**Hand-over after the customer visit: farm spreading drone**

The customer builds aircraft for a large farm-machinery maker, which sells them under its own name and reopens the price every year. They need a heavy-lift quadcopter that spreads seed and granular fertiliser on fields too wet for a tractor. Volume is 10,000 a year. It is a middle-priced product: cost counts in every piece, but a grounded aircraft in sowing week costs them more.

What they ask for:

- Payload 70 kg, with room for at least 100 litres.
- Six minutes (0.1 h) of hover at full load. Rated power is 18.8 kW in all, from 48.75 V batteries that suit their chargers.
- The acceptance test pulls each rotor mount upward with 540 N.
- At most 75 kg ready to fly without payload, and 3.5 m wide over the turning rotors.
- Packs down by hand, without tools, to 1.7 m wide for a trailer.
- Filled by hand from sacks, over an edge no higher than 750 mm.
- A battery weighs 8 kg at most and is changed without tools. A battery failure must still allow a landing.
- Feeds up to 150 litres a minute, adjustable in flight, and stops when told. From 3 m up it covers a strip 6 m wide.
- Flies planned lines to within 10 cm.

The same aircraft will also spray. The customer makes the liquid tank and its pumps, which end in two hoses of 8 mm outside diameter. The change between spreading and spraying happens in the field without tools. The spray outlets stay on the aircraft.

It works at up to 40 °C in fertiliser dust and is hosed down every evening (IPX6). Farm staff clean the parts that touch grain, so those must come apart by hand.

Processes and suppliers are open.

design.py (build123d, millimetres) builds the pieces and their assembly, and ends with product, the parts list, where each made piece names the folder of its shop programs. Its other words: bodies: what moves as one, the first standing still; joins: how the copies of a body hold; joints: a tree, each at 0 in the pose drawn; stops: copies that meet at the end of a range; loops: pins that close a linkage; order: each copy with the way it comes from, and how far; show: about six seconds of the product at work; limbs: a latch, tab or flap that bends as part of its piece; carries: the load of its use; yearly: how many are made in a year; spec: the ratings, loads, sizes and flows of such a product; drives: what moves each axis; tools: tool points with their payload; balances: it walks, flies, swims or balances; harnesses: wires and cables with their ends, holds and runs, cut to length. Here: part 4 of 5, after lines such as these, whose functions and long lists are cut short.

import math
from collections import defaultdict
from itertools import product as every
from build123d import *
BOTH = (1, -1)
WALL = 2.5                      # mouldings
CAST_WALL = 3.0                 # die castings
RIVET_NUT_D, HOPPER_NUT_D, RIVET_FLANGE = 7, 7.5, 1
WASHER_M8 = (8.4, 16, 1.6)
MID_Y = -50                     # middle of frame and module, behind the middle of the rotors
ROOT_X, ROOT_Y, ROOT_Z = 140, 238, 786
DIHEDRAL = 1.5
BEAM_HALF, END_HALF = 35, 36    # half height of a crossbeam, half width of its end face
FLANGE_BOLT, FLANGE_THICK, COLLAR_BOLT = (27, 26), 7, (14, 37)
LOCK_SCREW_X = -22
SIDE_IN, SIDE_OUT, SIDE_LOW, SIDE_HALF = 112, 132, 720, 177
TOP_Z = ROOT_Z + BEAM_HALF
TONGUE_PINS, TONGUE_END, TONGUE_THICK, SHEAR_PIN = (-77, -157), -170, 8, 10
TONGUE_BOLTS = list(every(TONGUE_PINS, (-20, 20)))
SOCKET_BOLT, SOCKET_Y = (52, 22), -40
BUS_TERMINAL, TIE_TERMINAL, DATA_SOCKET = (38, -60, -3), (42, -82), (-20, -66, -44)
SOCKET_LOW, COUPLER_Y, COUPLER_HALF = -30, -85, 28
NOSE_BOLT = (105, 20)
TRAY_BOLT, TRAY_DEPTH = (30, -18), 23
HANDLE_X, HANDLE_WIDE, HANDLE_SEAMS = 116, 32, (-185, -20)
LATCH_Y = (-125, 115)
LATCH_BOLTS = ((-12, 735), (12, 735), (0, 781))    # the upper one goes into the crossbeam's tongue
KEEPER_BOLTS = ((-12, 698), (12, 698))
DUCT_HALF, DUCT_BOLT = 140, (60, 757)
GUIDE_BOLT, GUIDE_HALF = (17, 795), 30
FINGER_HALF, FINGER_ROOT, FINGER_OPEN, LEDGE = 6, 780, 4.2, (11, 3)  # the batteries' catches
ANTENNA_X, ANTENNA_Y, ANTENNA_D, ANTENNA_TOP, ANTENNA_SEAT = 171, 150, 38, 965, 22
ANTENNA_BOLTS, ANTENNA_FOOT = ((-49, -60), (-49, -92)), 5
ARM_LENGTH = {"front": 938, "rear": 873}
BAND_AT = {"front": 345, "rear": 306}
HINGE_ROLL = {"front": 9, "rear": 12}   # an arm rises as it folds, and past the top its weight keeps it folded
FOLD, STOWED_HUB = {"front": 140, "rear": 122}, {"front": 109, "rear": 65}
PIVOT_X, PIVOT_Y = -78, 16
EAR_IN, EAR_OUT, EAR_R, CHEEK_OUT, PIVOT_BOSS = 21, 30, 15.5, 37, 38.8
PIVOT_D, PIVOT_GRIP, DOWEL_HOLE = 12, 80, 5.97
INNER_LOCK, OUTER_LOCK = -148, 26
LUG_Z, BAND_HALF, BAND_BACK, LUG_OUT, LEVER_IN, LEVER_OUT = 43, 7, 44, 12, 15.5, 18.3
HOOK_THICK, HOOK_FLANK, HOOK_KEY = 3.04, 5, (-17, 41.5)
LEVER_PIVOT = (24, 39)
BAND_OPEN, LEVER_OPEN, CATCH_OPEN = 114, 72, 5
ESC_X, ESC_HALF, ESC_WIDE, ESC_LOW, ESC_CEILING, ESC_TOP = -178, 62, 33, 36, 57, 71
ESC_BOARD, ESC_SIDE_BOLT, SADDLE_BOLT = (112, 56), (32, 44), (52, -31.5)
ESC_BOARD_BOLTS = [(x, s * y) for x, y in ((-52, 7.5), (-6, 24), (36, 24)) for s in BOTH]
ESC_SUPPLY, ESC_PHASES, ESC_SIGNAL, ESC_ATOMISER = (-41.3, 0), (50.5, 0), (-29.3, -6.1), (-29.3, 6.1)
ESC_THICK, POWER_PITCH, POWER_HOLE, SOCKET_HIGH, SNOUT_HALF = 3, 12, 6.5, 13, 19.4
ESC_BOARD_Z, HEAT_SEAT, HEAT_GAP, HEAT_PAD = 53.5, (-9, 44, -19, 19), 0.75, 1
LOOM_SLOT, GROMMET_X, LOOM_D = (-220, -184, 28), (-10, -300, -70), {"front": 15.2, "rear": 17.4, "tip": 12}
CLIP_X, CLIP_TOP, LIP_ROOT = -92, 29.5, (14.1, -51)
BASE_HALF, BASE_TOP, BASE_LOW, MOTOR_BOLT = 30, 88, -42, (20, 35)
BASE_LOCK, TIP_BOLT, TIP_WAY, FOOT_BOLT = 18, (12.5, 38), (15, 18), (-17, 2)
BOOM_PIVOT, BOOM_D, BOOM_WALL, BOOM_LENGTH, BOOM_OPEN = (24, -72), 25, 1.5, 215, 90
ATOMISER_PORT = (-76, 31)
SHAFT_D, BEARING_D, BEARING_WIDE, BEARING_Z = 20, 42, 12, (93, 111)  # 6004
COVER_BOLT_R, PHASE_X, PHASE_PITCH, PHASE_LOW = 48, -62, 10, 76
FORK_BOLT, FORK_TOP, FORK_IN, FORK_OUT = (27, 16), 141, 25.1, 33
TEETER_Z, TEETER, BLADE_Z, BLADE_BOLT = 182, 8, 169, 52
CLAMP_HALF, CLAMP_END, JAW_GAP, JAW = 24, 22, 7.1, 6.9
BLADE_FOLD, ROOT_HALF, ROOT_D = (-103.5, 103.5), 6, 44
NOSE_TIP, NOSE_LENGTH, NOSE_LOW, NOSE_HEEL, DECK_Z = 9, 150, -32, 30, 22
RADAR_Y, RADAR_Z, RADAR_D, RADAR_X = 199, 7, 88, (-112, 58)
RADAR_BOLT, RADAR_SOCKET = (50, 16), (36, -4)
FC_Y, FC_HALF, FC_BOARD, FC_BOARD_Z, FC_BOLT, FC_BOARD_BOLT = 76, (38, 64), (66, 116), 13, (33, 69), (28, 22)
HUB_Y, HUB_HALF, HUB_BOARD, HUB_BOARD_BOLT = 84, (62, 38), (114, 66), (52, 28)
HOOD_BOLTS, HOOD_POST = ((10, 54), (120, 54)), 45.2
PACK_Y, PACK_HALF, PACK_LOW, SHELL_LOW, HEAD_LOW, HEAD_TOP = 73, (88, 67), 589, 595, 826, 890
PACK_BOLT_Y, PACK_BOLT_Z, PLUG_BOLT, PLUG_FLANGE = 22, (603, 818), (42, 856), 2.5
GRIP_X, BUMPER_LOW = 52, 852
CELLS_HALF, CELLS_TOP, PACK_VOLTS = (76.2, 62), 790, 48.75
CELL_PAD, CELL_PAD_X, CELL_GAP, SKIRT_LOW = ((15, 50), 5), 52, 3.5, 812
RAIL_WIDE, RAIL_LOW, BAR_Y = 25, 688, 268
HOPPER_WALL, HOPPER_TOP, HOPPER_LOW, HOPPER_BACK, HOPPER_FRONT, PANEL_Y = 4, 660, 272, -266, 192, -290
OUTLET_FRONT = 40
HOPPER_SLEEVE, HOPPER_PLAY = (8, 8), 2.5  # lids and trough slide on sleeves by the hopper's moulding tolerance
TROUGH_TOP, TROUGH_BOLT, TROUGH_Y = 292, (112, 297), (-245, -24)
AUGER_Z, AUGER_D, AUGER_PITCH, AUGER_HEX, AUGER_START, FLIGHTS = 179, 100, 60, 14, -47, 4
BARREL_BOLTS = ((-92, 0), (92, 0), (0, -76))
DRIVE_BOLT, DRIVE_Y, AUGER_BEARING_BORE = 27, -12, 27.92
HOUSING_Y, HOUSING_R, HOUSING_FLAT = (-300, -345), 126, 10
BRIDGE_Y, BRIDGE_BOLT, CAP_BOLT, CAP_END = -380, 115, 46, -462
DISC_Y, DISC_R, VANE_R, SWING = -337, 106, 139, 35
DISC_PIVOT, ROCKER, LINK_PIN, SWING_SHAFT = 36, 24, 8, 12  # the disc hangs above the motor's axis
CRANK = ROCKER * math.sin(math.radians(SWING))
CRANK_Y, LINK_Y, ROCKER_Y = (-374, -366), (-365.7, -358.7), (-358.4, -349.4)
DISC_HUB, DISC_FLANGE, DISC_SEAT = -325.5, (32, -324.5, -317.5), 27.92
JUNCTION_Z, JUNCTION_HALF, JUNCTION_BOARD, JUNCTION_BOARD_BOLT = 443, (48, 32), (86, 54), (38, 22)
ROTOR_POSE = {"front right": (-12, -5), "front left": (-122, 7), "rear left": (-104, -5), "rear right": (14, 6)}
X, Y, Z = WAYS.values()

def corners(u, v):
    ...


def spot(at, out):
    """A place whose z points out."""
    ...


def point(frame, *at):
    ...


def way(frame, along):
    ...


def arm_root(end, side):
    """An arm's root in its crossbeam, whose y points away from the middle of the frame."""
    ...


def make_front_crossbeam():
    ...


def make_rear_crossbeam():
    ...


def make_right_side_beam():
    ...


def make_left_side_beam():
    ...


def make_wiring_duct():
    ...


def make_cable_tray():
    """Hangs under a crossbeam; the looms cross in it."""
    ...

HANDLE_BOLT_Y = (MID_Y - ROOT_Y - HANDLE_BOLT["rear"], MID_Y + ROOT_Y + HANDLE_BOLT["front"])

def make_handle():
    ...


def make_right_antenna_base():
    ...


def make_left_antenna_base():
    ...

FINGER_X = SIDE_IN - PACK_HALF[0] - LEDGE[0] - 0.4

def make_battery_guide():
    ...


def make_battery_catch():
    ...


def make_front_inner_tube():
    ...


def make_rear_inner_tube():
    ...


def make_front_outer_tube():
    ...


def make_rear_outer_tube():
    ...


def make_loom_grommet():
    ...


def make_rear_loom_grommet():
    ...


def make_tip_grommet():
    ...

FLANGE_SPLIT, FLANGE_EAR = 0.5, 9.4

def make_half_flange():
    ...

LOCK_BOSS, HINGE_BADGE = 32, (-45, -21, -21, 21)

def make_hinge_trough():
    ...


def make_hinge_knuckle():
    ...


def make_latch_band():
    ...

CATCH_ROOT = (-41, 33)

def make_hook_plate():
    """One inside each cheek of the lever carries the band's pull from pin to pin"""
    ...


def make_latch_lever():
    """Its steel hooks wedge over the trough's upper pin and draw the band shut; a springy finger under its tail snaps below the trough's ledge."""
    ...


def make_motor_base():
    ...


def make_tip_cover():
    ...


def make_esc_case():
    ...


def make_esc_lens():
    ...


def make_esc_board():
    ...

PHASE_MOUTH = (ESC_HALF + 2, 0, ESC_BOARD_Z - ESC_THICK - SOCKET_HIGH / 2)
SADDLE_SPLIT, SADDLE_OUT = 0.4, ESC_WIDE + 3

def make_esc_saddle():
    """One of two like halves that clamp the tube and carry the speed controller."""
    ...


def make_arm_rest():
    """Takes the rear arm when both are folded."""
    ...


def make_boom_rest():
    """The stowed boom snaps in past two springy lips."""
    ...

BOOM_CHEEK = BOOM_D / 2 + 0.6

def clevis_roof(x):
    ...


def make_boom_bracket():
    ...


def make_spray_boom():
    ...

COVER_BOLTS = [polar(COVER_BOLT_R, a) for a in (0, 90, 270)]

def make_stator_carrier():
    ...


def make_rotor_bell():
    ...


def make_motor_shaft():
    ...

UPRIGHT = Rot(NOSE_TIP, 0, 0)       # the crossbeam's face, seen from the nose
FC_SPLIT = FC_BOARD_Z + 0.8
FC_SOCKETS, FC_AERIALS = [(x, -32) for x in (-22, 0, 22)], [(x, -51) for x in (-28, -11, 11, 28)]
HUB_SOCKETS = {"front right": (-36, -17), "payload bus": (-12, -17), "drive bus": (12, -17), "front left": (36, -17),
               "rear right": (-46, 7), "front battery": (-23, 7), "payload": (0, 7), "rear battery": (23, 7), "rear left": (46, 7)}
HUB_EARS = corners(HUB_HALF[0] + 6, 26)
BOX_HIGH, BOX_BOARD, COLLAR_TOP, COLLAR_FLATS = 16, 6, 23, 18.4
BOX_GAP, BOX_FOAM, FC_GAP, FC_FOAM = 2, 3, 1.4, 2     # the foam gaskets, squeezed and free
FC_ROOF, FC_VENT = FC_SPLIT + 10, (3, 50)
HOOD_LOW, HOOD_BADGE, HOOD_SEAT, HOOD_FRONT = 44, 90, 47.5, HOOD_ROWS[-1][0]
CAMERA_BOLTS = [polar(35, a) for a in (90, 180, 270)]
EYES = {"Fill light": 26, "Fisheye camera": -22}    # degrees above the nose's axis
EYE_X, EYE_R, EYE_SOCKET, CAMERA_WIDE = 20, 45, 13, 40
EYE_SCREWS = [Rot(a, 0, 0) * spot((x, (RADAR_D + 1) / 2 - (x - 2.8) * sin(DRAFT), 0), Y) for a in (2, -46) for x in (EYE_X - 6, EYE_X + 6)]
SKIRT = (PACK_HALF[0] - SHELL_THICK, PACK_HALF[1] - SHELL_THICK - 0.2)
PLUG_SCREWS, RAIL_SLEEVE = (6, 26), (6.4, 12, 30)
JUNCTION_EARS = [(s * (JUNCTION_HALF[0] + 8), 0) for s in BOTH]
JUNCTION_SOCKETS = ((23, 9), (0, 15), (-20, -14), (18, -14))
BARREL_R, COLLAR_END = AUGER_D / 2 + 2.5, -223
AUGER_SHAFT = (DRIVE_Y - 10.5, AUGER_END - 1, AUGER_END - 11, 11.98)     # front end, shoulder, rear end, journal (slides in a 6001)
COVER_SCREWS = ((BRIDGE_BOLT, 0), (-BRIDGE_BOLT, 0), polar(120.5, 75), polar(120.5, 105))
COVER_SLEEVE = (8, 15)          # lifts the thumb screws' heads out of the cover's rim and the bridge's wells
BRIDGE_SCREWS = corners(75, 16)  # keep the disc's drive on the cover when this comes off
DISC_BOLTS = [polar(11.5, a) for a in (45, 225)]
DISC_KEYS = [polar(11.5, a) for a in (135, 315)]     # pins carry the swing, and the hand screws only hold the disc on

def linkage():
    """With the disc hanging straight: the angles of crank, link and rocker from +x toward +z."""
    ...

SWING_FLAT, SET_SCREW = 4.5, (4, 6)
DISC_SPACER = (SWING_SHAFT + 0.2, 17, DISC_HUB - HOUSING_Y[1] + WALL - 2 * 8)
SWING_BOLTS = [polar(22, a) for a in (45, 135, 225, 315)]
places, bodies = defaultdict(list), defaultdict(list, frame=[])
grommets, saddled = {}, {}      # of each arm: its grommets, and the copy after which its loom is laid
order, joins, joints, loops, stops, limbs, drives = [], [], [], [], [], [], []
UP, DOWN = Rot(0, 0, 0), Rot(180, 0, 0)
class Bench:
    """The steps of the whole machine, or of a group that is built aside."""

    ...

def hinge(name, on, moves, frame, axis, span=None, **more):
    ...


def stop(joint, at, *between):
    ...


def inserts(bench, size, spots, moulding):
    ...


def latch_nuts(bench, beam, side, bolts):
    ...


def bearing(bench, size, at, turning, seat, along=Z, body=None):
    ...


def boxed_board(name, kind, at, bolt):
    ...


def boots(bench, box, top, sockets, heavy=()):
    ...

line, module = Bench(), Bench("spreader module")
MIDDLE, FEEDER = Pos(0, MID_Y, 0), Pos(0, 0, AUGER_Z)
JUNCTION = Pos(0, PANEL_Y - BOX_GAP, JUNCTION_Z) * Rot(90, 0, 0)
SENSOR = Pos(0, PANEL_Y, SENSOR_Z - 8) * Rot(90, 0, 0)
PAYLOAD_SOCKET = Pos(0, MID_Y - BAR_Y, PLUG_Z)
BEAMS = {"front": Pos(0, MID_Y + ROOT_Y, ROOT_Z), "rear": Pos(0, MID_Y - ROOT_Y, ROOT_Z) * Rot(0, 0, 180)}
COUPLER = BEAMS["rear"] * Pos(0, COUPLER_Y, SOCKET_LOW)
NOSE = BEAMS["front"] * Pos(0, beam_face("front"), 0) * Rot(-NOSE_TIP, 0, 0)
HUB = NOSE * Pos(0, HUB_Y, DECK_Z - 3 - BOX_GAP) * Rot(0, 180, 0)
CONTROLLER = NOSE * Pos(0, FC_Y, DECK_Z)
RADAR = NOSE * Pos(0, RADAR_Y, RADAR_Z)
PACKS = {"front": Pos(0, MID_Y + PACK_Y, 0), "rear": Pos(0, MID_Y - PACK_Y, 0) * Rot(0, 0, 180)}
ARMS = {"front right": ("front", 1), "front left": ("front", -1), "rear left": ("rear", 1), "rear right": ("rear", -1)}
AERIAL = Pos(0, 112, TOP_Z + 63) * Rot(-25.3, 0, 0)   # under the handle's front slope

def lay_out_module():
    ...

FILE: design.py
def lay_out_spreader():
    feeder = Bench("feeder")
    trough = feeder.put("Feeder trough", FEEDER)
    drive_bolts = [FEEDER * spot((u, DRIVE_Y, v), Y) for u, v in corners(DRIVE_BOLT, DRIVE_BOLT)]
    barrel_bolts = [FEEDER * spot((u, TROUGH_Y[0], v), Y) for u, v in BARREL_BOLTS]
    inserts(feeder, 5, drive_bolts, trough)
    feeder.put("Shaft seal", FEEDER * Pos(0, TROUGH_Y[1], 0), Y, join=(trough, "press"))
    motor = feeder.put("Auger gearmotor", FEEDER * Pos(0, DRIVE_Y, 0), Y, 60)
    coupling = feeder.put("Auger coupling", FEEDER * Pos(0, DRIVE_Y, 0), body="auger", unit=True)
    feeder.put("Screw M5x12", [at * Pos(0, 0, 4) for at in drive_bolts], travel=110)
    module.take(feeder, -Z, 60)
    lugs = lambda y, out: [spot((s * TROUGH_BOLT[0], y + out * RIVET_FLANGE, TROUGH_BOLT[1]), Y * out) for s in BOTH]
    module.put("Short thumb screw", [at * Pos(0, 0, 3) for at in lugs(HOPPER_BACK, -1)], travel=25)
    module.put("Trough sleeve", lugs(OUTLET_FRONT, 1), travel=12)
    module.put("Short thumb screw", [at * Pos(0, 0, HOPPER_SLEEVE[1]) for at in lugs(OUTLET_FRONT, 1)], travel=25)
    auger = Bench("auger", "auger")
    shaft = auger.put("Auger shaft", FEEDER * Rot(0, 30, 0))
    auger.put("Auger end disc", FEEDER * Pos(0, AUGER_START, 0) * Rot(90, 0, 0), -Z, 40, join=(shaft, "press"))
    for k in range(FLIGHTS):
        auger.put("Auger flight", FEEDER * Pos(0, AUGER_START - k * AUGER_PITCH, 0) * Rot(90, 0, 0), Z, 270, join=(shaft, "press"))
    module.take(auger, -Y, 280)
    housing = Bench("disc housing")
    case = housing.put("Disc housing", FEEDER)
    bearing(housing, 6001, FEEDER * Pos(0, AUGER_SHAFT[1], 0) * Rot(90, 0, 0), "auger", case, -Z)
    cover_bolts = [FEEDER * spot((u, HOUSING_Y[1], v), -Y) for u, v in COVER_SCREWS]
    inserts(housing, 5, cover_bolts + barrel_bolts, case)
    # three thumb screws free the whole disc unit, and the auger then slides out by hand
    module.take(housing, -Y, 90)
    module.put("Thumb screw", [at * Pos(0, 0, COLLAR_END - TROUGH_Y[0]) for at in barrel_bolts], travel=40)
    turn, slope, lean = linkage()
    crank, rocker = FEEDER * Rot(0, -turn, 0), FEEDER * Pos(0, 0, DISC_PIVOT) * Rot(0, -lean, 0)
    link = crank * Pos(CRANK, 0, 0) * Rot(0, turn - slope, 0)
    hanger = Bench("disc hanger", "disc")
    cover = hanger.put("Disc cover", FEEDER, body="frame")
    rings = [bearing(hanger, 6001, rocker * spot(Y * (DISC_HUB - 8), Y), "disc", cover, body="frame")]
    hanger.put("Disc spacer", rocker * spot(Y * (DISC_HUB - 8), -Y))
    rings.append(bearing(hanger, 6001, rocker * spot(Y * (DISC_HUB - 8 - DISC_SPACER[2]), -Y), "disc", cover, body="frame"))
    spindle = hanger.put("Disc shaft", rocker, Y, 45)
    joins.extend([inner, spindle, "press"] for inner in rings)
    arm = hanger.put("Swing rocker", rocker, -Y, join=(spindle, "press"))
    hanger.put("Rocker pin", rocker * Pos(0, sum(ROCKER_Y) / 2, -10), join=(spindle, "press"))
    hanger.put("Link pin", rocker * spot((ROCKER, ROCKER_Y[1] - 1, 0), -Y), join=(arm, "press"))
    hanger.put("Disc key pin", [FEEDER * spot((u, DISC_FLANGE[1], DISC_PIVOT + v), Y) for u, v in DISC_KEYS], join=(spindle, "press"))
    hanger.put("Swing link", link, -Y, body="disc link")
    swing = Bench("disc drive")
    inserts(swing, 3, [FEEDER * spot((u, HOUSING_Y[1] - WALL, v), Y) for u, v in BRIDGE_SCREWS], swing.put("Disc bridge", FEEDER))
    swing_motor = swing.put("Swing gearmotor", FEEDER * Pos(0, BRIDGE_Y, 0), -Y, 60)
    swing_shaft = swing.put("Swing shaft", crank * Pos(0, BRIDGE_Y, 0), body="disc crank", unit=True)
    swing.put("Button screw M4x8", [FEEDER * spot((u, BRIDGE_Y + 3, v), Y) for u, v in SWING_BOLTS], travel=50)
    pinned = Bench("crank with pin", "disc crank")
    web = pinned.put("Swing crank", crank)
    pinned.put("Link pin", link * spot(Y * CRANK_Y[0], Y), join=(web, "press"))
    swing.take(pinned, Y, 40)
    swing.put("Set screw M4x6", crank * spot((-SWING_FLAT - SET_SCREW[1], sum(CRANK_Y) / 2, 0), -X), travel=10, body="disc crank")
    hanger.take(swing, -Y, 60)
    hanger.put("Button screw M3x6", [FEEDER * spot((u, HOUSING_Y[1], v), Y) for u, v in BRIDGE_SCREWS], body="frame")
    hanger.put("Spreading disc", FEEDER, Y, 40)
    hanger.put("Thin thumb screw", [FEEDER * spot((u, DISC_FLANGE[2] + 3, DISC_PIVOT + v), Y) for u, v in DISC_BOLTS])
    module.take(hanger, -Y, 60)
    seats = [at * Pos(0, 0, WALL + 3) for at in cover_bolts[:2]] + [at * Pos(0, 0, WALL) for at in cover_bolts[2:]]
    module.put("Cover sleeve", seats, travel=25)
    module.put("Thumb screw", [at * Pos(0, 0, COVER_SLEEVE[1]) for at in seats], travel=45)
    module.take(boxed_board("junction", "Junction", JUNCTION, JUNCTION_BOARD_BOLT), -Y, 40)
    module.put("Button screw M5x16", [JUNCTION * Pos(x, y, 3) for x, y in JUNCTION_EARS])
    module.put("Motor cap", FEEDER, -Y, 90)
    module.put("Long tapping screw", [FEEDER * spot((s * CAP_BOLT, BRIDGE_Y - 3, 0), -Y) for s in BOTH], travel=100)
    module.put("Payload socket", PAYLOAD_SOCKET, -Z, 15)
    module.put("Button screw M5x16", [Pos(x, MID_Y - BAR_Y, RAIL_LOW - RIVET_FLANGE - 3) * DOWN for x in PLUG_SCREWS])
    boots(module, "Junction box-1", JUNCTION * Pos(0, 0, COLLAR_TOP), JUNCTION_SOCKETS, [JUNCTION_SOCKETS[k] for k in (0, 2, 3)])
    hinge("auger", "frame", "auger", FEEDER * Pos(0, AUGER_START, 0), Y)
    hinge("disc crank", "frame", "disc crank", FEEDER * Pos(0, BRIDGE_Y, 0), Y)
    hinge("disc link", "disc crank", "disc link", link * Pos(0, sum(LINK_Y) / 2, 0), Y)
    hinge("disc", "frame", "disc", rocker * Pos(0, DISC_Y, 0), Y)
    loops.append({"between": ["disc link", "disc"], "at": point(rocker, ROCKER, sum(LINK_Y) / 2, 0), "axis": Y})
    # the drivers' current limits set the peaks: 10 A against 7.7 at rated torque, and 6 A against 4.2
    drives.append({"joint": "auger", "by": [motor, coupling], "rated": 3, "peak": 3.9, "speed": 5400, "brake": False})
    drives.append({"joint": "disc crank", "by": [swing_motor, swing_shaft], "rated": 2.1, "peak": 3, "speed": 3960, "brake": False})


def lay_out_frame():
    line.put("Rear crossbeam", BEAMS["rear"])
    for side, hand in ((1, "Right"), (-1, "Left")):
        latch_nuts(line, line.put(f"{hand} side beam", MIDDLE * Pos(side * SIDE_OUT, 0, 0), Y, 125), side, LATCH_BOLTS[:2])
    line.put("Front crossbeam", BEAMS["front"], Y, 125)
    # two spring pins 80 apart carry each arm's moment in shear, and the screws clamp
    for (end, beam), s in every(BEAMS.items(), BOTH):
        line.put("Shear pin", [beam * spot((s * (SIDE_OUT - 12), y, 0), X * s) for y in TONGUE_PINS], join=(f"{end.title()} crossbeam-1", "press"))
    line.put("Screw M5x14", [beam * spot((s * SIDE_OUT, y, z), X * s) for beam in BEAMS.values() for s in BOTH for y, z in TONGUE_BOLTS])
    for side, y in every(BOTH, (PACK_Y, -PACK_Y)):
        at = MIDDLE * Pos(side * SIDE_IN, y, 0) * Rot(0, 0, 90 + 90 * side)
        line.put("Battery catch" if side > 0 else "Battery guide", at, X)
        line.put("Button screw M4x8", [at * spot((3, s * GUIDE_BOLT[0], GUIDE_BOLT[1]), X) for s in BOTH], travel=35)
    for beam in BEAMS.values():
        line.put("Battery socket", beam, -Y)
        line.put("Screw M4x12", [beam * spot((s * SOCKET_BOLT[0], SOCKET_Y - 3, SOCKET_BOLT[1]), -Y) for s in BOTH], travel=65)
    line.put("Hose coupler", COUPLER, -Z)
    line.put("Button screw M4x8", COUPLER * Pos(0, 0, -3) * DOWN, travel=45)


def lay_out_cable_ways():
    for turn in (0, 180):
        at = MIDDLE * Rot(0, 0, turn) * Pos(SIDE_IN, 0, 0)
        line.put("Wiring duct", at, -X)
        line.put("Button screw M4x8", [at * spot((-1.6, s * DUCT_BOLT[0], DUCT_BOLT[1]), -X) for s in BOTH])
    for beam in BEAMS.values():
        at = beam * Pos(0, 0, -BEAM_HALF)
        line.put("Cable tray", at, -Z)
        line.put("Button screw M4x8", [at * Pos(s * TRAY_BOLT[0], TRAY_BOLT[1], -WALL) * DOWN for s in BOTH], travel=35, singly=True)


def lay_out_coupling():
    line.take(module, -Z, 120)
    for side, y in every(BOTH, LATCH_Y):
        at = MIDDLE * Pos(side * (SIDE_OUT + RIVET_FLANGE), y, 0) * Rot(0, 0, 90 - 90 * side)
        line.put("Washer M5", at * spot((-RIVET_FLANGE, *LATCH_BOLTS[2]), X))
        line.put("Latch keeper", at, X)
        line.put("Module latch", at, unit=True)
        line.put("Screw M5x14", [at * spot((3, *p), X) for p in KEEPER_BOLTS + LATCH_BOLTS], travel=25)
    line.put("Payload plug", PAYLOAD_SOCKET * Pos(0, -17, 0) * Rot(0, 0, 180), X, 15)


def arm_frames(name):
    """The places of an arm's root, hinge and motor, and the side of its y toward which it folds."""
    end, side = ARMS[name]
    root = BEAMS[end] * arm_root(end, side)
    return root, root * Pos(BAND_AT[end], 0, 0) * Rot(-side * HINGE_ROLL[end], 0, 0), root * Pos(ARM_LENGTH[end], 0, 0), -side


def spun(name):
    """The angle from an arm to its rotor's first blade."""
    along = way(arm_frames(name)[2], X)
    return ROTOR_POSE[name][0] - math.degrees(math.atan2(along.Y, along.X))


def blades_together(name, angle):
    """The joint values at which a level hub stands at an angle to its arm, with both blades folded to one side."""
    turn = round((angle - ARMS[name][1] * spun(name) + 180) % 360 - 180)
    return {f"{name} rotor": turn, f"{name} teeter": -ROTOR_POSE[name][1], f"{name} blade a": 90, f"{name} blade b": -90}


def unlatched(name, steps=3):
    return {f"{name} {joint}": angle for joint, angle in (("catch", CATCH_OPEN), ("lever", LEVER_OPEN), ("band", BAND_OPEN))[:steps]}


def lay_out_motor(name, motor, turning):
    bench, rotor = Bench(f"{name} motor", f"{name} arm"), f"{name} rotor"
    carrier = bench.put("Stator carrier", motor)
    upper = bearing(bench, 6004, motor * Pos(0, 0, BEARING_Z[1]), rotor, carrier, -Z)
    bench.put("Bearing spacer", motor * Pos(0, 0, BEARING_Z[0] + BEARING_WIDE), -Z)
    bench.put("Inner spacer", motor * Pos(0, 0, BEARING_Z[0] + BEARING_WIDE), -Z, body=rotor)
    lower = bearing(bench, 6004, motor * Pos(0, 0, BEARING_Z[0]), rotor, carrier, -Z)
    stator = bench.put("Stator", motor, Z, 45, join=(carrier, "glue"))
    bench.put("Cooling cover", motor, -Z)
    bench.put("Screw M3x6", [motor * Pos(x, y, BASE_TOP - 2) * DOWN for x, y in COVER_BOLTS])
    bell = Bench(f"{name} bell", rotor)
    cup = bell.put("Rotor bell", turning)
    shaft = bell.put("Motor shaft", motor, Z, 55, join=(cup, "press"))
    magnets = bell.put("Magnet ring", motor, -Z, 45, join=(cup, "glue"))
    bench.take(bell, way(motor, Z), 50)
    joins.extend([[upper, shaft, "press"], [lower, shaft, "press"]])
    bench.put("Circlip", motor * Pos(0, 0, BEARING_Z[0] - 1.2), -Z, body=rotor, join=(shaft, "snap"))
    bench.put("Bearing cover", motor, -Z)
    hinge(rotor, f"{name} arm", rotor, motor * Pos(0, 0, BEARING_Z[1]), Z * ARMS[name][1])
    drives.append({"joint": rotor, "by": [stator, magnets], "rated": 22, "peak": 35, "speed": 15000, "brake": False})
    return bench


def lay_out_arm(name):
    (end, side), (root, fold, motor, opens), body = ARMS[name], arm_frames(name), f"{name} arm"
    cast, latch = fold * (UP if opens > 0 else DOWN), fold * Rot(0, 0, 90 - 90 * opens)
    turning = motor * Rot(0, 0, spun(name))
    inner = Bench(f"{name} inner arm")
    trough = inner.put("Hinge trough", cast)
    inner.put("Pivot bush", [cast * spot((PIVOT_X, PIVOT_Y, s * PIVOT_BOSS), Z * s) for s in BOTH], join=(trough, "press"))
    tube = inner.put(f"{end.title()} inner tube", root, -X, 55, join=(trough, "glue"))
    grommet = "Loom grommet" if end == "front" else "Rear loom grommet"
    grommets[name] = [inner.put(grommet, root * Pos(GROMMET_X[0], 0, 0), -X, 45, join=(tube, "press"))]
    inner.put("Button screw M5x10", cast * spot((INNER_LOCK, -LOCK_BOSS, 0), -Y))
    inner.put("Latch pin", latch * spot((-16, 0, LUG_Z), X), travel=40, join=(trough, "press"))
    line.take(inner, way(root, X), 60)
    halves = [root * turn for turn in (UP, DOWN)]
    for half in halves:
        line.put("Half flange", half, Y, 40, join=(tube, "clamp"))
    line.put("Screw M5x20", [half * spot((COLLAR_BOLT[0], FLANGE_EAR, COLLAR_BOLT[1]), Y) for half in halves])
    line.put("Screw M5x20", [root * spot((FLANGE_THICK, v, z), X) for v, z in corners(*FLANGE_BOLT)], travel=40, singly=True)
    line.put("Button screw M5x12", Pos(*tuple(point(root * Rot(0, DIHEDRAL, 0), LOCK_SCREW_X, 0, 0))[:2], TOP_Z))

    outer = Bench(f"{name} outer arm", body)
    tube = outer.put(f"{end.title()} outer tube", motor)
    for piece, x in zip((grommet, "Tip grommet") if end == "rear" else (grommet,), GROMMET_X[1:]):
        grommets[name].append(outer.put(piece, motor * Pos(x, 0, 0), X, 45 - x, join=(tube, "press")))
    knuckle = outer.put("Hinge knuckle", cast, -X, 80, join=(tube, "glue"))
    outer.put("Button screw M5x10", cast * spot((OUTER_LOCK, -LOCK_BOSS, 0), -Y))
    clip = motor * Pos(CLIP_X, 0, 0) * Rot(0, 0, 90 + 90 * opens)
    rest = outer.put("Arm rest" if end == "front" else "Boom rest", clip, X * -opens, 140)
    outer.put("Tapping screw", motor * Pos(CLIP_X, 0, CLIP_TOP))
    outer.put("Motor base", motor, X, 70, join=(tube, "glue"))
    outer.put("Button screw M5x10", [motor * spot((x, y, 0), (0, y, 0)) for x, y in corners(BASE_LOCK, LOCK_BOSS)])
    outer.take(lay_out_motor(name, motor, turning), way(motor, Z), 30)
    outer.put("Screw M5x14", [motor * Pos(x, y, BASE_TOP - 6.5) * DOWN for x, y in corners(*MOTOR_BOLT)], singly=True)
    if end == "rear":
        boom, pivot = f"{name} boom", motor * Pos(BOOM_PIVOT[0], 0, BOOM_PIVOT[1])
        bracket = outer.put("Boom bracket", motor, -Z)
        outer.put("Button screw M5x12", [motor * Pos(x, 0, clevis_roof(x)) * DOWN for x in FOOT_BOLT], travel=60)
        pole = outer.put("Spray boom", pivot, -Z, 70, boom)
        outer.put("Atomiser", pivot * Pos(-BOOM_LENGTH, 0, 0), -X, 50, boom, join=(pole, "glue"))
        outer.put("Screw M5x40", pivot * spot(Y * side * (BOOM_CHEEK + 4), Y * side), travel=50)
        outer.put("Lock nut M5", pivot * spot(Y * -side * (BOOM_CHEEK + 4), Y * -side))
        lips, (y, z) = {f"{boom} lip {letter}": 3.9 for letter in "ab"}, LIP_ROOT
        for s, (lip, angle) in zip(BOTH, lips.items()):
            limbs.append({"name": lip, "of": rest, "box": [[-8, s * y - 6, BOOM_PIVOT[1] - 17], [8, s * y + 6, z]],
                          "at": point(clip, 0, s * y, z), "axis": way(clip, X * s), "range": [0, angle]})
        hinge(boom, body, boom, pivot, -Y, [0, BOOM_OPEN], after=lips, holds_by=[rest, pole])
        stop(boom, 0, pole, rest)
        stop(boom, BOOM_OPEN, pole, bracket)
    line.take(outer, way(cast, Y), 80)
    head = fold * Pos(PIVOT_X, opens * PIVOT_Y, PIVOT_BOSS + 1)
    pin = line.put("Pivot pin", head, travel=95, body=body)
    line.put("Pivot clip", head * Pos(0, 0, -PIVOT_GRIP - 1.1), X, 25, body, join=(pin, "snap"))
    strap = Bench(f"{name} band", f"{name} band")
    band = strap.put("Latch band", latch)
    liner = strap.put("Band liner", latch, -Y, 15, join=(band, "glue"))
    line.take(strap, way(latch, Y), 50)
    line.put("Band pin", latch * spot((-LUG_OUT, 0, -LUG_Z), X), join=(trough, "press"))
    grip = Bench(f"{name} lever", f"{name} lever")
    lever = grip.put("Latch lever", latch)
    grip.put("Hook plate", [latch * Pos(x, 0, 0) for x in (LUG_OUT + 0.3, -LUG_OUT - 0.3 - HOOK_THICK)], -Z)
    grip.put("Hook pin", latch * spot((-18, *HOOK_KEY), X), travel=40, join=(lever, "press"))
    line.take(grip, way(latch, Z), 50)
    line.put("Lever pin", latch * spot((-18, *LEVER_PIVOT), X), travel=40, body=f"{name} band", join=(band, "press"))

    esc, at = Bench(f"{name} speed controller", body), motor * Pos(ESC_X, 0, 0)
    case = esc.put("Speed controller case", at)
    esc.put("Lamp lens", at * Pos(0, 0, ESC_CEILING + CAST_WALL), join=(case, "glue"))
    esc.put("Thermal pad", at * Pos(0, 0, ESC_BOARD_Z), -Z, join=(case, "glue"))
    fitted, face = Bench(f"{name} power board", body), at * Pos(0, 0, ESC_BOARD_Z - ESC_THICK) * DOWN
    soldered = fitted.put("Speed controller board", face * Pos(0, 0, -ESC_THICK)), "solder"
    fitted.put("Supply socket", face * Pos(*ESC_SUPPLY), join=soldered)
    fitted.put("Phase socket", at, -Z, join=soldered)
    _, outlet = fitted.put("Signal socket", [face * Pos(*ESC_SIGNAL), face * Pos(*ESC_ATOMISER)], join=soldered)
    if end == "front":
        fitted.put("Socket cap", face * Pos(*ESC_ATOMISER, SOCKET_HIGH), join=(outlet, "press"))
    esc.take(fitted, way(at, -Z), 30)
    esc.put("Screw M3x8", [at * Pos(x, y, ESC_BOARD_Z - ESC_THICK) * DOWN for x, y in ESC_BOARD_BOLTS])
    esc.pour("Speed controller potting", at, case)
    halves = [at * Rot(0, 0, a) for a in (0, 180)]
    line.put("Controller saddle", halves, Y, 45, body, join=(tube, "clamp"))
    saddled[name] = line.put("Long tapping screw", [half * spot((SADDLE_BOLT[0], 3.4, SADDLE_BOLT[1]), Y) for half in halves], travel=50, body=body)[-1]
    line.take(esc, way(at, Z), 40)
    line.put("Button screw M4x8", [at * spot((x, y, ESC_SIDE_BOLT[1]), (0, y, 0)) for x, y in corners(ESC_SIDE_BOLT[0], SADDLE_OUT)], body=body)
    line.put("Tip cover", motor * Pos(BASE_HALF, 0, 0), X, body=body)
    line.put("Button screw M4x8", [motor * spot((BASE_HALF + WALL, s * TIP_BOLT[0], TIP_BOLT[1]), X) for s in BOTH], travel=45, body=body)

    # the front arm folds first, with its blades laid along it; the rear arm then folds into its rest
    front, rear = name.replace(end, "front"), name.replace(end, "rear")
    if end == "front":
        stowed, meets = blades_together(front, 90) | blades_together(rear, -90), (knuckle, trough)
    else:
        stowed = (unlatched(front) | {f"{front} fold": FOLD["front"]}
                  | blades_together(front, STOWED_HUB["front"]) | blades_together(rear, STOWED_HUB["rear"]))
        meets = tube, f"Arm rest-{1 + list(ARMS).index(front)}"
    limbs.append({"name": f"{name} catch", "of": lever, "box": [[-7, -44, -1], [7, -35, CATCH_ROOT[1]]],
                  "at": point(latch, 0, *CATCH_ROOT), "axis": way(latch, -X), "range": [0, CATCH_OPEN]})
    hinge(f"{name} band", "frame", f"{name} band", latch * Pos(0, 0, -LUG_Z), -X, [0, BAND_OPEN], after=unlatched(name, 2), holds_by="hand")
    hinge(f"{name} lever", f"{name} band", f"{name} lever", latch * Pos(0, *LEVER_PIVOT), -X, [0, LEVER_OPEN], after=unlatched(name, 1), holds_by=[lever, trough])
    hinge(f"{name} fold", "frame", body, cast * Pos(PIVOT_X, PIVOT_Y, 0), Z, [0, FOLD[end]], after=unlatched(name) | stowed, holds_by=[liner, knuckle])
    stop(f"{name} band", BAND_OPEN, band, trough)
    stop(f"{name} lever", LEVER_OPEN, lever, band)
    stop(f"{name} fold", 0, knuckle, trough)
    stop(f"{name} fold", FOLD[end], *meets)
    return turning


def lay_out_rotor(name, at):
    rotor, hub, tilt, hand = f"{name} rotor", f"{name} hub", ROTOR_POSE[name][1], "CCW" if ARMS[name][1] > 0 else "CW"
    fork = line.put("Hub fork", at, body=rotor)
    line.put("Screw M6x16", [at * Pos(x, y, FORK_TOP) for x, y in corners(*FORK_BOLT)], travel=70, body=rotor)
    buffers = line.put("Teeter buffer", [at * Pos(s * 28, 0, FORK_TOP) for s in BOTH], travel=70, body=rotor, join=(fork, "glue"))
    rocked = at * Pos(0, 0, TEETER_Z) * Rot(0, -tilt, 0) * Pos(0, 0, -TEETER_Z)
    propeller = Bench(f"{name} propeller", hub)
    clamp = propeller.put("Blade clamp", rocked)
    propeller.put("Teeter bush", [rocked * spot((0, s * CLAMP_HALF, TEETER_Z), Y * s) for s in BOTH], join=(clamp, "press"))
    # the bushes rock on a ground sleeve, which the teeter bolt clamps between the fork's ears
    propeller.put("Teeter sleeve", at * spot((0, -FORK_IN, TEETER_Z), Y), travel=60, body=rotor)
    hinge(f"{name} teeter", rotor, hub, at * Pos(0, 0, TEETER_Z), -Y, [-TEETER - tilt, TEETER - tilt], holds_by="load")
    for buffer, angle in zip(buffers, (-TEETER, TEETER)):
        stop(f"{name} teeter", angle - tilt, clamp, buffer)
    for letter, turn in (("a", 0), ("b", 180)):
        blade, bolt = f"{name} blade {letter}", rocked * Rot(0, 0, turn) * Pos(BLADE_BOLT, 0, BLADE_Z)
        propeller.put("Blade washer", [bolt * Pos(0, 0, z) for z in (JAW_GAP - 1, -JAW_GAP)], X, 50)
        bushed = Bench(blade, blade)
        wing = bushed.put(f"Propeller blade {hand}", bolt)
        bushed.put(f"Blade spar {hand}", bolt, -Z, join=(wing, "glue"))
        bushed.put("Blade bush", bolt * Pos(0, 0, -ROOT_HALF), join=(wing, "press"))
        propeller.take(bushed, way(bolt, X), 50)
        # the blade pulls and swings on a ground sleeve that lies in both jaws; the bolt only nips the jaws
        propeller.put("Blade sleeve", bolt * Pos(0, 0, -JAW_GAP - JAW), travel=40)
        propeller.put("Blade bolt", bolt * Pos(0, 0, JAW_GAP + JAW), travel=50)
        propeller.put("Washer M8", bolt * Pos(0, 0, -JAW_GAP - JAW) * DOWN)
        propeller.put("Lock nut M8", bolt * Pos(0, 0, -JAW_GAP - JAW - WASHER_M8[2]) * DOWN)
        hinge(blade, hub, blade, bolt, Z * ARMS[name][1], BLADE_FOLD, holds_by="load")
        for angle in BLADE_FOLD:
            stop(blade, angle, wing, clamp)
    line.take(propeller, way(at, Z), 70)
    line.put("Teeter bolt", at * spot((0, FORK_OUT, TEETER_Z), Y), travel=90, body=rotor)
    line.put("Lock nut M8", at * spot((0, -FORK_OUT, TEETER_Z), -Y), body=rotor)

def lay_out_nose():
    eyes, side = Bench("camera head"), RADAR * Pos(RADAR_X[1], 0, 0)
    housing = eyes.put("Camera housing", side)
    for eye, angle in EYES.items():
        eyes.put(eye, side * Rot(angle, 0, 0) * spot((EYE_X, EYE_R, 0), Y), join=(housing, "glue"))
    eyes.put("Button screw M3x6", [side * at for at in EYE_SCREWS])
    nose = Bench("nose")
    inserts(nose, 3, [NOSE * spot((s * (HOOD_POST - 0.1), y, z), X * s) for s in BOTH for y, z in HOOD_BOLTS], nose.put("Nose frame", NOSE))
    nose.put("Radar", RADAR, Y)
    nose.put("Screw M4x12", [NOSE * spot((x, NOSE_LENGTH - 3.5, z - 4), -Y) for x, z in corners(*RADAR_BOLT)], travel=170)
    nose.take(eyes, X, 30)
    nose.put("Screw M4x12", [side * spot((CAST_WALL, *p), X) for p in CAMERA_BOLTS], travel=60)
    nose.take(boxed_board("hood hub", "Hub", HUB, HUB_BOARD_BOLT), way(HUB, Z), 70)
    nose.put("Long tapping screw", [HUB * Pos(x, y, 3) for x, y in HUB_EARS], travel=70)
    controller = Bench("flight controller")
    base = controller.put("Flight controller base", CONTROLLER)
    controller.put("Vent patch", CONTROLLER * Pos(*FC_VENT, 5 + WALL), join=(base, "glue"))
    controller.put("Flight controller gasket", CONTROLLER * Pos(0, 0, FC_SPLIT), join=(base, "glue"))
    controller.put("Flight controller board", CONTROLLER * Pos(0, 0, FC_BOARD_Z))
    controller.put("Screw M3x6", [CONTROLLER * Pos(x, y, FC_BOARD_Z + 1.6) for x, y in corners(*FC_BOARD_BOLT)])
    lid = controller.put("Flight controller lid", CONTROLLER)
    controller.put("Aerial grommet", [CONTROLLER * Pos(*at, FC_ROOF) for at in FC_AERIALS], travel=15, join=(lid, "press"))
    nose.take(controller, way(NOSE, Z), 60)
    nose.put("Controller screw", [CONTROLLER * Pos(x, y, FC_SPLIT + FC_GAP + WALL) for x, y in corners(*FC_BOLT)], travel=40)
    boots(nose, lid, CONTROLLER * Pos(0, 0, FC_ROOF + 6), FC_SOCKETS)
    line.take(nose, Y, 40)
    line.put("Screw M5x12", [NOSE * UPRIGHT * spot((x, 4, z), Y) for x, z in corners(*NOSE_BOLT)])
    boots(line, "Hub box-1", HUB * Pos(0, 0, COLLAR_TOP), HUB_SOCKETS.values(), [HUB_SOCKETS[name] for name in ("front battery", "rear battery", "payload")])
    for side, hand in ((1, "Right"), (-1, "Left")):
        mast, at = Bench(f"{hand.lower()} antenna"), Pos(side * ANTENNA_X, ANTENNA_Y, TOP_Z)
        mast.put(f"{hand} antenna base", at)
        mast.put("RTK antenna", at * Pos(0, 0, ANTENNA_SEAT))
        mast.put("Antenna nut", at * Pos(0, 0, ANTENNA_SEAT - 3) * DOWN)
        line.take(mast, Z, 30)
        line.put("Button screw M4x10", [at * Pos(side * u, v, ANTENNA_FOOT) for u, v in ANTENNA_BOLTS])
        grip, at = Bench(f"{hand.lower()} handle"), Pos(side * HANDLE_X, 0, TOP_Z)
        handle = grip.put("Handle", at)
        grip.put("Cellular antenna", Pos(side * HANDLE_X, 0, 0) * AERIAL, -Z, 40, join=(handle, "glue"))
        line.take(grip, Z, 160)
        line.put("Screw M5x12", [at * Pos(0, y, 4) for y in HANDLE_BOLT_Y], travel=70)
    hood = line.put("Hood", NOSE, Z, 60)
    line.put("Intake grille", NOSE, Y, 10, join=(hood, "glue"))
    line.put("Button screw M3x6", [NOSE * spot((s * HOOD_SEAT, y, z), X * s) for s in BOTH for y, z in HOOD_BOLTS], travel=15)


def lay_out_battery(end):
    name, at = f"{end} battery", PACKS[end]
    pack = Bench(name, name)
    sides = lambda half, z: [at * spot((x, y, z), (x, 0, 0)) for x, y in corners(half, PACK_BOLT_Y)]
    plug_bolts = [at * spot((s * PLUG_BOLT[0], PACK_HALF[1] + 1, PLUG_BOLT[1]), Y) for s in BOTH]
    base = pack.put("Battery base", at)
    inserts(pack, 3, sides(SKIRT[0] - 0.1, PACK_BOLT_Z[0]), base)
    pack.put("Cell module", at, Z, 50, join=(base, "glue"))
    head = Bench(f"{name} head", name)
    top = head.put("Battery head", at)
    inserts(head, 3, sides(SKIRT[0] - 0.1, PACK_BOLT_Z[1]) + plug_bolts, top)
    for k, (x, y) in enumerate(((1, 1), (-1, 1), (-1, -1), (1, -1))):
        head.put("Head bumper", at * Pos(x * (SKIRT[0] - 9), y * (SKIRT[1] - 9), 0) * Rot(0, 0, 90 * k), Z, 50, join=(top, "glue"))
    head.put("Battery grip", at * Pos(0, 0, HEAD_TOP))
    head.put("Long tapping screw", [at * Pos(s * GRIP_X, 0, HEAD_TOP + 4) for s in BOTH])
    cap = Bench(f"{name} cell frame", name)
    frame = cap.put("Cell frame", at)
    cap.put("Cell pad", [at * Pos(s * CELL_PAD_X, 0, CELLS_TOP + CELL_GAP) * DOWN for s in BOTH], join=(frame, "glue"))
    pack.put("Battery shell", [at * Rot(0, 0, a) for a in (0, 180)], Z, 210)
    pack.take(cap, Z, 60)
    pack.take(head, Z, 30)
    pack.put("Button screw M3x6", [bolt for z in PACK_BOLT_Z for bolt in sides(PACK_HALF[0], z)], travel=25)
    # the leads come out through the head's window, and are screwed to the plug before it goes on
    pack.put("Battery plug", at, Y, 45)
    pack.put("Button screw M3x6", [bolt * Pos(0, 0, PLUG_FLANGE) for bolt in plug_bolts], travel=45)
    line.take(pack, Z, 350)
    number = list(PACKS).index(end)
    catch, guide = f"Battery catch-{number + 1}", places["Battery catch"][number]
    limbs.append({"name": f"{name} catch", "of": catch, "box": [[FINGER_X - 4, -FINGER_HALF - 1, FINGER_ROOT], [FINGER_X + 4, FINGER_HALF + 1, 850]],
                  "at": point(guide, FINGER_X - 1.5, 0, FINGER_ROOT), "axis": way(guide, -Y), "range": [0, FINGER_OPEN]})
    # seated, a battery is locked by its catch; once freed, it is lifted by its grip and slides back if let go
    joints.append({"name": name, "type": "slide", "on": "frame", "moves": name, "at": point(at, 0, 0, HEAD_LOW), "axis": Z, "range": [0, 350], "comes_out": True,
                   "after": {f"{name} catch": FINGER_OPEN}, "holds_by": "hand"})
    stop(name, 0, top, catch)


lay_out_module()
lay_out_spreader()
lay_out_frame()
HUBS = {name: lay_out_arm(name) for name in ARMS}
lay_out_nose()
lay_out_cable_ways()
lay_out_coupling()
for corner, hub_place in HUBS.items():
    lay_out_rotor(corner, hub_place)
for battery_end in PACKS:
    lay_out_battery(battery_end)


# ---------------------------------------------------------------- wiring
# 48.75 V, 2 x 180 A: two batteries -> their sockets -> two speed controllers each (90 A) -> three phases to each rotor motor (125 A rms).
#   These are the currents of a laden hover, 19.5 N m at 0.156 N m/A; the rated torque takes 141 A, and the peak 225 A for a few seconds.
# 48.75 V, 12 A: the front socket's fused tap -> 15 A fuse on the hub board -> payload plug -> junction board -> auger (7.7 A) and disc (4.2 A).
# 48.75 V, 1.3 A: each rear speed controller -> its atomiser. The front ones' outlets are capped.
# 12 V, 2 x 1 A: hub board -> flight controller, and through it radar, camera and lamp. 12 V, 0.1 A: junction board -> level sensor.
# Drive bus: flight controller, hub, speed controllers, atomisers. Payload bus: batteries, radar, spreader.
#   Both are CAN at 250 kbit/s, which bears stubs of 6 m; one frame carries all four throttles, 400 times a second.
# The remote steers and disarms over the link in the left mast, or over LTE in the handles; the camera (USB) reaches it over the WLAN in the right mast.
#   There is no stop button. Without a link the aircraft lands by itself.
# A speed controller needs its RUN line only to arm; once armed, it stops on command or when the bus falls silent.

harnesses = []
POWER, TRAY_Z, DUCT_HOLD = "16 mm2 silicone", -BEAM_HALF - TRAY_DEPTH + WALL, DUCT_HALF - 15
THIN, THICK, HEAVY, SLEEVED = 4, 6.4, 8.9, 13    # four cores, six cores, 25 mm2, hose and cable together
# Leads that must not be swapped differ in series: Nano-Fit for the drive bus and the spreader's motors, JST XA for the payload bus
NANO_FIT_AMPS, NANO_FIT_MM2, JST_XA_AMPS = 6, 0.5, 3
HUB_REF = {name: f"J{k}" for k, name in enumerate(HUB_SOCKETS, 1)}


def through(frame, *points, side=1):
    return [point(frame, side * x, y, z) for x, y, z in points]


def plugged(copy, ref, **more):
    """A Micro-Fit 3.0 plug unless other amps are given: its contacts carry 6.5 A each in a housing of six."""
    return {"board": copy, "ref": ref, "keyed": "numbered sleeves", "fitted_in_place": True, "amps": 6.5, **more}


def on_unit(copy, by, frame, at, out, row=None, **more):
    return {"on": copy, "by": by, "at": point(frame, *at), "out": way(frame, out), **({"row": way(frame, row)} if row else {}), **more}


def bullets(copy, frame, at, out):
    return on_unit(copy, "bullet", frame, at, out, Y, pitch=POWER_PITCH, amps=150, mm2=25, keyed="coloured housings")


def held(frame, at, along, **how):
    return {**how, "at": point(frame, *at), "along": way(frame, along)}


def bus_cable(start, end, rail, bus, amps, mm2=0.75):
    cores = [(rail, "red", amps), (f"{bus}H", "yellow", 0.05), ("GND", "black", amps), (f"{bus}L", "green", 0.05)]
    if amps > 4:    # two cores for each pole
        cores = [(net, colour, min(load, amps / 2)) for net, colour, load in (cores[k] for k in (0, 0, 1, 2, 2, 3))]
    name = lambda net: ">".join(part + net[-1] for part in bus.split(">")) if net.startswith("CAN") else net
    return {"kind": f"6x{mm2} twisted-pair flex cable" if amps > 4 else "4x0.25 twisted-pair flex cable", "d": THICK if amps > 4 else THIN,
            "from": start, "to": end, "cores": [[name(net), str(k), str(k), colour, load] for k, (net, colour, load) in enumerate(cores, 1)]}


def harness(name, after, ends, runs, holds=None, wires=(), cables=()):
    harnesses.append({"name": name.capitalize(), "after": after, "ends": ends, "holds": holds or {}, "runs": runs, "wires": wires, "cables": cables})


def from_hub(name, lane):
    """From a hub socket back to the notch of the front tray."""
    x, y = HUB_SOCKETS[name]
    return [point(HUB, x, y - 16, 43 if y < 0 else 50), point(BEAMS["front"], lane, 40, TRAY_Z + 6)]


def taped(frame, at, along, on, **more):
    return held(frame, at, along, by="tape", on=on, **more)


def in_tray(end, x, y, d):
    tray = f"Cable tray-{1 + (end == 'rear')}"
    return taped(BEAMS[end], (x, y, TRAY_Z + d / 2), Y, tray, after=tray)


def in_duct(hand, z, d):
    """Two holds on the side beam, under the ends of its duct."""
    beam = f"{'Right' if hand > 0 else 'Left'} side beam-1"
    return {end: taped(MIDDLE, (hand * (SIDE_IN - d / 2), s * DUCT_HOLD, ROOT_Z + z), Y, beam, after="@nose") for end, s in (("front", 1), ("rear", -1))}


def along_duct(hand):
    return {"via": ["front", 2 * DUCT_HOLD + 1, "rear"], "in": f"Wiring duct-{1 + (hand < 0)}"}


def wire_arm(k, name):
    (end, side), (root, fold, motor, opens) = ARMS[name], arm_frames(name)
    beam, hand = BEAMS[end], 1 if "right" in name else -1
    mouths = motor * Pos(ESC_X, 0, ESC_BOARD_Z - ESC_THICK - SOCKET_HIGH) * DOWN
    round_plug = lambda number, at: on_unit(f"Signal socket-{number}", "M8 4", mouths, (*at, 0), Z, keyed="numbered sleeves", fitted_in_place=True)
    lane, to_tray, over_fold = (hand * 53, 105, 710) if end == "front" else (hand * 79, 135, 640)
    ends = {"hub": plugged("Hub board-1", HUB_REF[name], after="@nose"), "signal": round_plug(2 * k - 1, ESC_SIGNAL),
            "power": bullets(f"Supply socket-{k}", mouths, (*ESC_SUPPLY, 0), Z),
            "bus": on_unit(f"Battery socket-{1 + (end == 'rear')}", "ferrule", beam, (side * BUS_TERMINAL[0], *BUS_TERMINAL[1:]), X * side, Z, pitch=12)}
    holds = {"tray": in_tray("front", lane, 8, THIN), "root": held(root, (GROMMET_X[0], 0, 0), X, by=grommets[name][0]),
             "arm": held(motor, (GROMMET_X[1], 0, 0), X, by=grommets[name][1])}
    runs = [["hub", to_tray, *from_hub(name, lane), "tray"], ["bus", 105, "root"], ["root", over_fold, point(fold, PIVOT_X, -8 * opens, 0), "arm"],
            ["arm", 105, "power"], ["arm", 115, "signal"]]
    cables = [bus_cable("hub", "signal", f"RUN{k}>RUN", "CAN1>CAN", 0.05)]
    if end == "front":
        runs.append(["tray", 160, *through(beam, (56, -35, -48), (68, -52, -30), (88, -44, -14), side=side), "root"])
    else:       # the atomiser's cable, and its hose, which lies uncoupled while the spreader takes the tank's place
        atomiser, boom = f"Atomiser-{k - 2}", motor * Pos(BOOM_PIVOT[0], 0, BOOM_PIVOT[1])
        ports = boom * Pos(ATOMISER_PORT[0] - BOOM_LENGTH, side * ATOMISER_PORT[1], 0)
        ends |= {"outlet": round_plug(2 * k, ESC_ATOMISER), "atomiser": on_unit(atomiser, "lead", ports, (0, 0, 7.5), X),
                 "nozzle": on_unit(atomiser, "fitting", ports, (0, 0, -3.5), X),
                 "pump": on_unit("Hose coupler-1", "fitting", COUPLER, (side * COUPLER_HALF, 0, -10), X * side)}
        holds |= {**in_duct(hand, -39.2 if hand > 0 else -42, THIN), "tip": held(motor, (GROMMET_X[2], 0, 0), X, by=grommets[name][2]),
                  "boom": held(boom, (-65, side * (BOOM_D + SLEEVED) / 2, 0), X, tie=f"Spray boom-{k - 2}"),
                  "neck": held(boom, (10 - BOOM_LENGTH, side * (18 + SLEEVED / 2), 0), X, tie=atomiser)}
        loop = [point(motor, x, side * y, z) for x, y, z in ((5, 4, 10), (BASE_HALF + TIP_WAY[0], TIP_WAY[1], -30), (36, 27, -66), (5, 28, -78))]
        runs += [["tray", 135, "front"], along_duct(hand), ["rear", 140, *through(beam, (88, -64, -28), (91, -42, -12), side=side), "root"],
                 ["pump", 140, "root"], ["arm", 235, point(motor, -200, 0, -12), "tip"], ["outlet", 160, "tip"],
                 {"via": ["tip", 270, *loop, "boom", 150, point(boom, -120, side * 30, 0), "neck"], "cover": "sleeve"}, ["neck", 90, "atomiser"], ["neck", 90, "nozzle"]]
        cables += [bus_cable("outlet", "atomiser", "V_AUX", "CAN", 1.3), {"kind": "black PU hose 8x6", "d": 8, "from": "pump", "to": "nozzle"}]
    harness(f"{name} arm", saddled[name], ends, runs, holds,
            [["VBAT", "bus.1", "power.1", f"{POWER} red", 90], ["GND", "bus.2", "power.2", f"{POWER} black", 90]], cables)
    harness(f"{name} motor", saddled[name],
            {"bridge": bullets(f"Phase socket-{k}", motor * Pos(ESC_X, 0, 0), PHASE_MOUTH, X),
             "motor": on_unit(f"Stator-{k}", "lead", motor * Pos(PHASE_X, 0, PHASE_LOW) * Rot(0, 15, 0), (0, 0, 0), -Z, Y, pitch=PHASE_PITCH)},
            [["bridge", 55, "motor"]],
            wires=[[phase, f"bridge.{n}", f"motor.{n}", "25 mm2 silicone black", 125] for n, phase in enumerate("UVW", 1)])


def wire_frame():
    front, rear = BEAMS.values()
    data = lambda k, beam: on_unit(f"Battery socket-{k}", "M12 power 6", beam, DATA_SOCKET, X, Y)
    plug = on_unit("Payload socket-1", "M12 power 6", PAYLOAD_SOCKET, (-40, -17, 0), -X, drawn="Payload plug-1")
    duct = [["tray", 138, "front"], along_duct(-1)]
    for name, lane, to_tray, onward, holds, far, rail in (
            ("front battery", 64, 140, [["tray", 105, point(front, 56, -52, -46), "far"]], {}, data(1, front), "PACK1"),
            ("rear battery", -61, 140, [*duct, ["rear", 125, point(rear, 80, -66, -46), "far"]], in_duct(-1, -49, THICK), data(2, rear), "PACK2"),
            ("payload", -70, 165, [*duct, ["rear", 205, *through(rear, (92, -62, -80), (78, 0, -114)), "far"]], in_duct(-1, -56, THICK), plug, "V_LOAD")):
        harness(f"{name} link", "@nose", {"hub": plugged("Hub board-1", HUB_REF[name]), "far": far},
                [["hub", to_tray, *from_hub(name, lane), "tray"], *onward], {"tray": in_tray("front", lane, 8, THICK), **holds},
                cables=[bus_cable("hub", "far", rail, "CAN2", 12)])
    for net, colour, z, lane in (("GND", "black", -22, -55.4), ("VBAT", "red", -10, -46)):
        terminal = lambda k, beam, side: on_unit(f"Battery socket-{k}", "ferrule", beam, (side * TIE_TERMINAL[0], TIE_TERMINAL[1], z), X * side)
        harness(f"{colour} battery tie", "@nose", {"front socket": terminal(1, front, 1), "rear socket": terminal(2, rear, -1)},
                [["front socket", 95, "front"], along_duct(1), ["rear", 95, "rear socket"]], in_duct(1, lane, HEAVY),
                [[net, "front socket.1", "rear socket.1", f"25 mm2 silicone {colour}", 90]])


SENSOR_CORES = (("+12V_NOSE", "red", 0.85), ("CAN2H", "yellow", 0.05), ("USB_DP", "white", 0.02), ("GND", "black", 0.85), ("CAN2L", "green", 0.05), ("USB_DM", "blue", 0.02))


def wire_nose():
    controller = "Flight controller board-1"
    down = lambda x: through(NOSE, (x, 26, 73), (x, 5, 50), (x, 6, 12))
    for k, name, rail, amps in ((1, "drive bus", "+12V", NANO_FIT_AMPS), (2, "payload bus", "+12V_NOSE", JST_XA_AMPS)):
        series = {"amps": amps, "keyed": "a series of its own"}
        harness(name, "@flight controller", {"controller": plugged(controller, f"J{k}", **series), "hub": plugged("Hub board-1", HUB_REF[name], **series)},
                [["controller", 200, *down(FC_SOCKETS[k - 1][0]), point(HUB, HUB_SOCKETS[name][0], -40, 44), "hub"]], cables=[bus_cable("controller", "hub", rail, f"CAN{k}", 1)])
    harness("sensor module", "@flight controller",
            {"controller": plugged(controller, "J3"), "radar": on_unit("Radar-1", "M8 6", NOSE, (RADAR_SOCKET[0], NOSE_LENGTH - 6, RADAR_SOCKET[1]), -Y, Z, exit=X)},
            [["controller", 275, *down(FC_SOCKETS[2][0]), *through(NOSE, (52, 28, -4), (68, 80, -4)), "radar"]],
            cables=[{"kind": "6x0.14 twisted-pair flex cable", "d": THIN, "from": "controller", "to": "radar",
                     "cores": [[net, str(k), str(k), colour, amps] for k, (net, colour, amps) in enumerate(SENSOR_CORES, 1)]}])
    for (eye, angle), deep, nets in zip(EYES.items(), (12, 16), (("+12V", "GND"), ("+12V", "GND", "USB_DP", "USB_DM"))):
        at = RADAR * Pos(RADAR_X[1], 0, 0) * Rot(angle, 0, 0)
        harness(eye, "Radar-1", {"eye": on_unit(f"{eye}-1", "lead", at, (EYE_X, EYE_R - deep, 0), -Y, Z, pitch=1.25),
                                      "radar": on_unit("Radar-1", f"JST GH {len(nets)}", at, (0, EYE_SOCKET, 0), X, Z)},
                [["eye", 80, point(at, 28, 0, 0), "radar"]],
                wires=[[net, f"eye.{n}", f"radar.{n}", f"AWG28 {colour}", 0.25] for n, (net, colour) in enumerate(zip(nets, ("red", "black", "white", "blue")), 1)])
    for x, y in FC_AERIALS:
        side, is_mast = 1 if x > 0 else -1, abs(x) > 20
        copy = 1 if side > 0 else 2
        if is_mast:
            aerial = on_unit(f"RTK antenna-{copy}", "lead", UP, (side * (ANTENNA_X - 5), ANTENNA_Y, TOP_Z + 7), X * -side)
            lead, tape = through(UP, (HANDLE_X, ANTENNA_Y - 2, TOP_Z + 5), side=side), (side * 66, 162)
        else:
            aerial = on_unit(f"Cellular antenna-{copy}", "lead", Pos(side * HANDLE_X, 0, 0) * AERIAL, (0, 45, 0), Y)
            lead, tape = through(UP, (HANDLE_X + 2, 173, TOP_Z + 22), (HANDLE_X - 16, 174, TOP_Z + 3), side=side), (side * 70, 176)
        harness(f"{'right' if side > 0 else 'left'} {'mast' if is_mast else 'handle'} aerial", "@left handle",
                {"aerial": aerial, "controller": on_unit(controller, "SMA", CONTROLLER, (x, y, FC_BOARD_Z + 9.7), Z, keyed="numbered sleeves", fitted_in_place=True)},
                [["aerial", 110 if is_mast else 95, *lead, "beam", 135 if is_mast else 145, *through(NOSE, (x, -14, 50), (x, FC_Y + y - 12, 78)), "controller"]],
                {"beam": taped(UP, (*tape, TOP_Z + 1), X, "Front crossbeam-1")},
                cables=[{"kind": "coax RG178", "d": 1.8, "from": "aerial", "to": "controller"}])


def wire_module():
    junction = lambda k: plugged("Junction board-1", f"J{k}", **({"amps": NANO_FIT_AMPS} if k > 2 else {}))
    behind = PANEL_Y - 46
    for k, name, far, points, length, rail, amps in (
            (1, "spreader supply", on_unit("Payload socket-1", "lead", PAYLOAD_SOCKET, (44, -17, 0), X),
             ((88, behind - 8, 640), (100, behind - 4, 550), (72, behind - 4, 468)), 315, "VBAT", 12),
            (2, "level sensor", on_unit("Level sensor-1", "lead", SENSOR, (-5, -11.5, 9), -Y), ((-4, behind + 10, 495), (0, behind, 474)), 110, "+12V", 0.1),
            (4, "disc motor", on_unit("Swing gearmotor-1", "lead", FEEDER * Rot(0, -30, 0), (28, BRIDGE_Y - 8, 0), X),
             ((78, -378, 240), (90, -364, 300), (40, behind - 4, 385)), 310, "V_DISC", 4.2)):
        harness(name, "Payload socket-1" if k == 1 else "@junction", {"junction": junction(k), "far": far}, [["far", length, *points, "junction"]],
                cables=[bus_cable("junction", "far", rail, "CAN", amps, NANO_FIT_MM2 if k > 2 else 0.75)])
    harness("auger motor", "@junction", {"junction": junction(3), "far": on_unit("Auger gearmotor-1", "lead", FEEDER, (-31, DRIVE_Y + 70, 0), -X)},
            [["junction", 420, (-36, behind - 6, 390), (-60, PANEL_Y, 305), (-84, -278, 225), "trough", 225, (-80, 10, AUGER_Z), "far"]],
            {"trough": taped(FEEDER, (-73.6, -130, 0), Y, "Feeder trough-1")}, cables=[bus_cable("junction", "far", "V_AUGER", "CAN", 7.7, NANO_FIT_MM2)])


def wire_battery(k, end):
    for x, net, colour in ((16, "VBAT", "red"), (-16, "GND", "black"), (0, "CAN", None)):
        pitch = 9 if colour else 2.5
        wires = [(net, f"{POWER} {colour}", 90)] * 2 if colour else [("CANH", "AWG24 yellow", 0.05), ("CANL", "AWG24 green", 0.05)]
        harness(f"{end} battery {colour or 'data'} leads", f"@{end} battery head",
                {"cells": on_unit(f"Cell module-{k}", "lead", PACKS[end], (x, 10, CELLS_TOP), Z, X, pitch=pitch),
                 "plug": on_unit(f"Battery plug-{k}", "ferrule", PACKS[end], (x, PACK_HALF[1] + 1, 858), -Y, X, pitch=pitch)},
                [["cells", 155, point(PACKS[end], x, -10, 850), "plug"]], wires=[[name, f"cells.{n}", f"plug.{n}", size, amps] for n, (name, size, amps) in enumerate(wires, 1)])


for number, corner in enumerate(ARMS, 1):
    wire_arm(number, corner)
wire_frame()
wire_nose()
wire_module()
for number, battery_end in enumerate(PACKS, 1):
    wire_battery(number, battery_end)


def copies(name, piece):
    return [at * piece for at in places[name]]


def made(folder, material, finish):
    return {"folder": folder, "material": material, "finish": finish}


def unit(name, material, finish, grams, *threads):
    return {"bought": name, "material": material, "finish": finish, "grams": grams, **({"threads": threads} if threads else {})}


def stainless(name):
    return {"bought": name, "material": "stainless steel 316", "finish": "stainless steel"}


def thread(d, pitch, at, along, length, male=False):
    return {"male": male, "d": d, "pitch": pitch, "from": at, "to": Vector(at) + along * length}


if __name__ == "__main__":
    assembly = Compound(children=[
        *copies("Front crossbeam", make_front_crossbeam()),  # Front crossbeam
        *copies("Rear crossbeam", make_rear_crossbeam()),  # Rear crossbeam
        *copies("Right side beam", make_right_side_beam()),  # Right side beam
        *copies("Left side beam", make_left_side_beam()),  # Left side beam
        *copies("Wiring duct", make_wiring_duct()),  # Wiring duct
        *copies("Cable tray", make_cable_tray()),  # Cable tray
        *copies("Handle", make_handle()),  # Handle
        *copies("Right antenna base", make_right_antenna_base()),  # Right antenna base
        *copies("Left antenna base", make_left_antenna_base()),  # Left antenna base
        *copies("Battery guide", make_battery_guide()),  # Battery guide
        *copies("Battery catch", make_battery_catch()),  # Battery catch
        *copies("Front inner tube", make_front_inner_tube()),  # Front inner tube
        *copies("Rear inner tube", make_rear_inner_tube()),  # Rear inner tube
        *copies("Front outer tube", make_front_outer_tube()),  # Front outer tube
        *copies("Rear outer tube", make_rear_outer_tube()),  # Rear outer tube
        *copies("Loom grommet", make_loom_grommet()),  # Loom grommet
        *copies("Rear loom grommet", make_rear_loom_grommet()),  # Rear loom grommet
        *copies("Tip grommet", make_tip_grommet()),  # Tip grommet
        *copies("Half flange", make_half_flange()),  # Half flange
        *copies("Hinge trough", make_hinge_trough()),  # Hinge trough
        *copies("Hinge knuckle", make_hinge_knuckle()),  # Hinge knuckle
        *copies("Latch band", make_latch_band()),  # Latch band
        *copies("Latch lever", make_latch_lever()),  # Latch lever
        *copies("Hook plate", make_hook_plate()),  # Hook plate
        *copies("Motor base", make_motor_base()),  # Motor base
        *copies("Tip cover", make_tip_cover()),  # Tip cover
        *copies("Speed controller case", make_esc_case()),  # Speed controller case
        *copies("Lamp lens", make_esc_lens()),  # Lamp lens
        *copies("Speed controller board", make_esc_board()),  # Speed controller board
        *copies("Controller saddle", make_esc_saddle()),  # Controller saddle
        *copies("Arm rest", make_arm_rest()),  # Arm rest
        *copies("Boom rest", make_boom_rest()),  # Boom rest
        *copies("Boom bracket", make_boom_bracket()),  # Boom bracket
        *copies("Spray boom", make_spray_boom()),  # Spray boom
        *copies("Stator carrier", make_stator_carrier()),  # Stator carrier
        *copies("Rotor bell", make_rotor_bell()),  # Rotor bell
        *copies("Motor shaft", make_motor_shaft()),  # Motor shaft
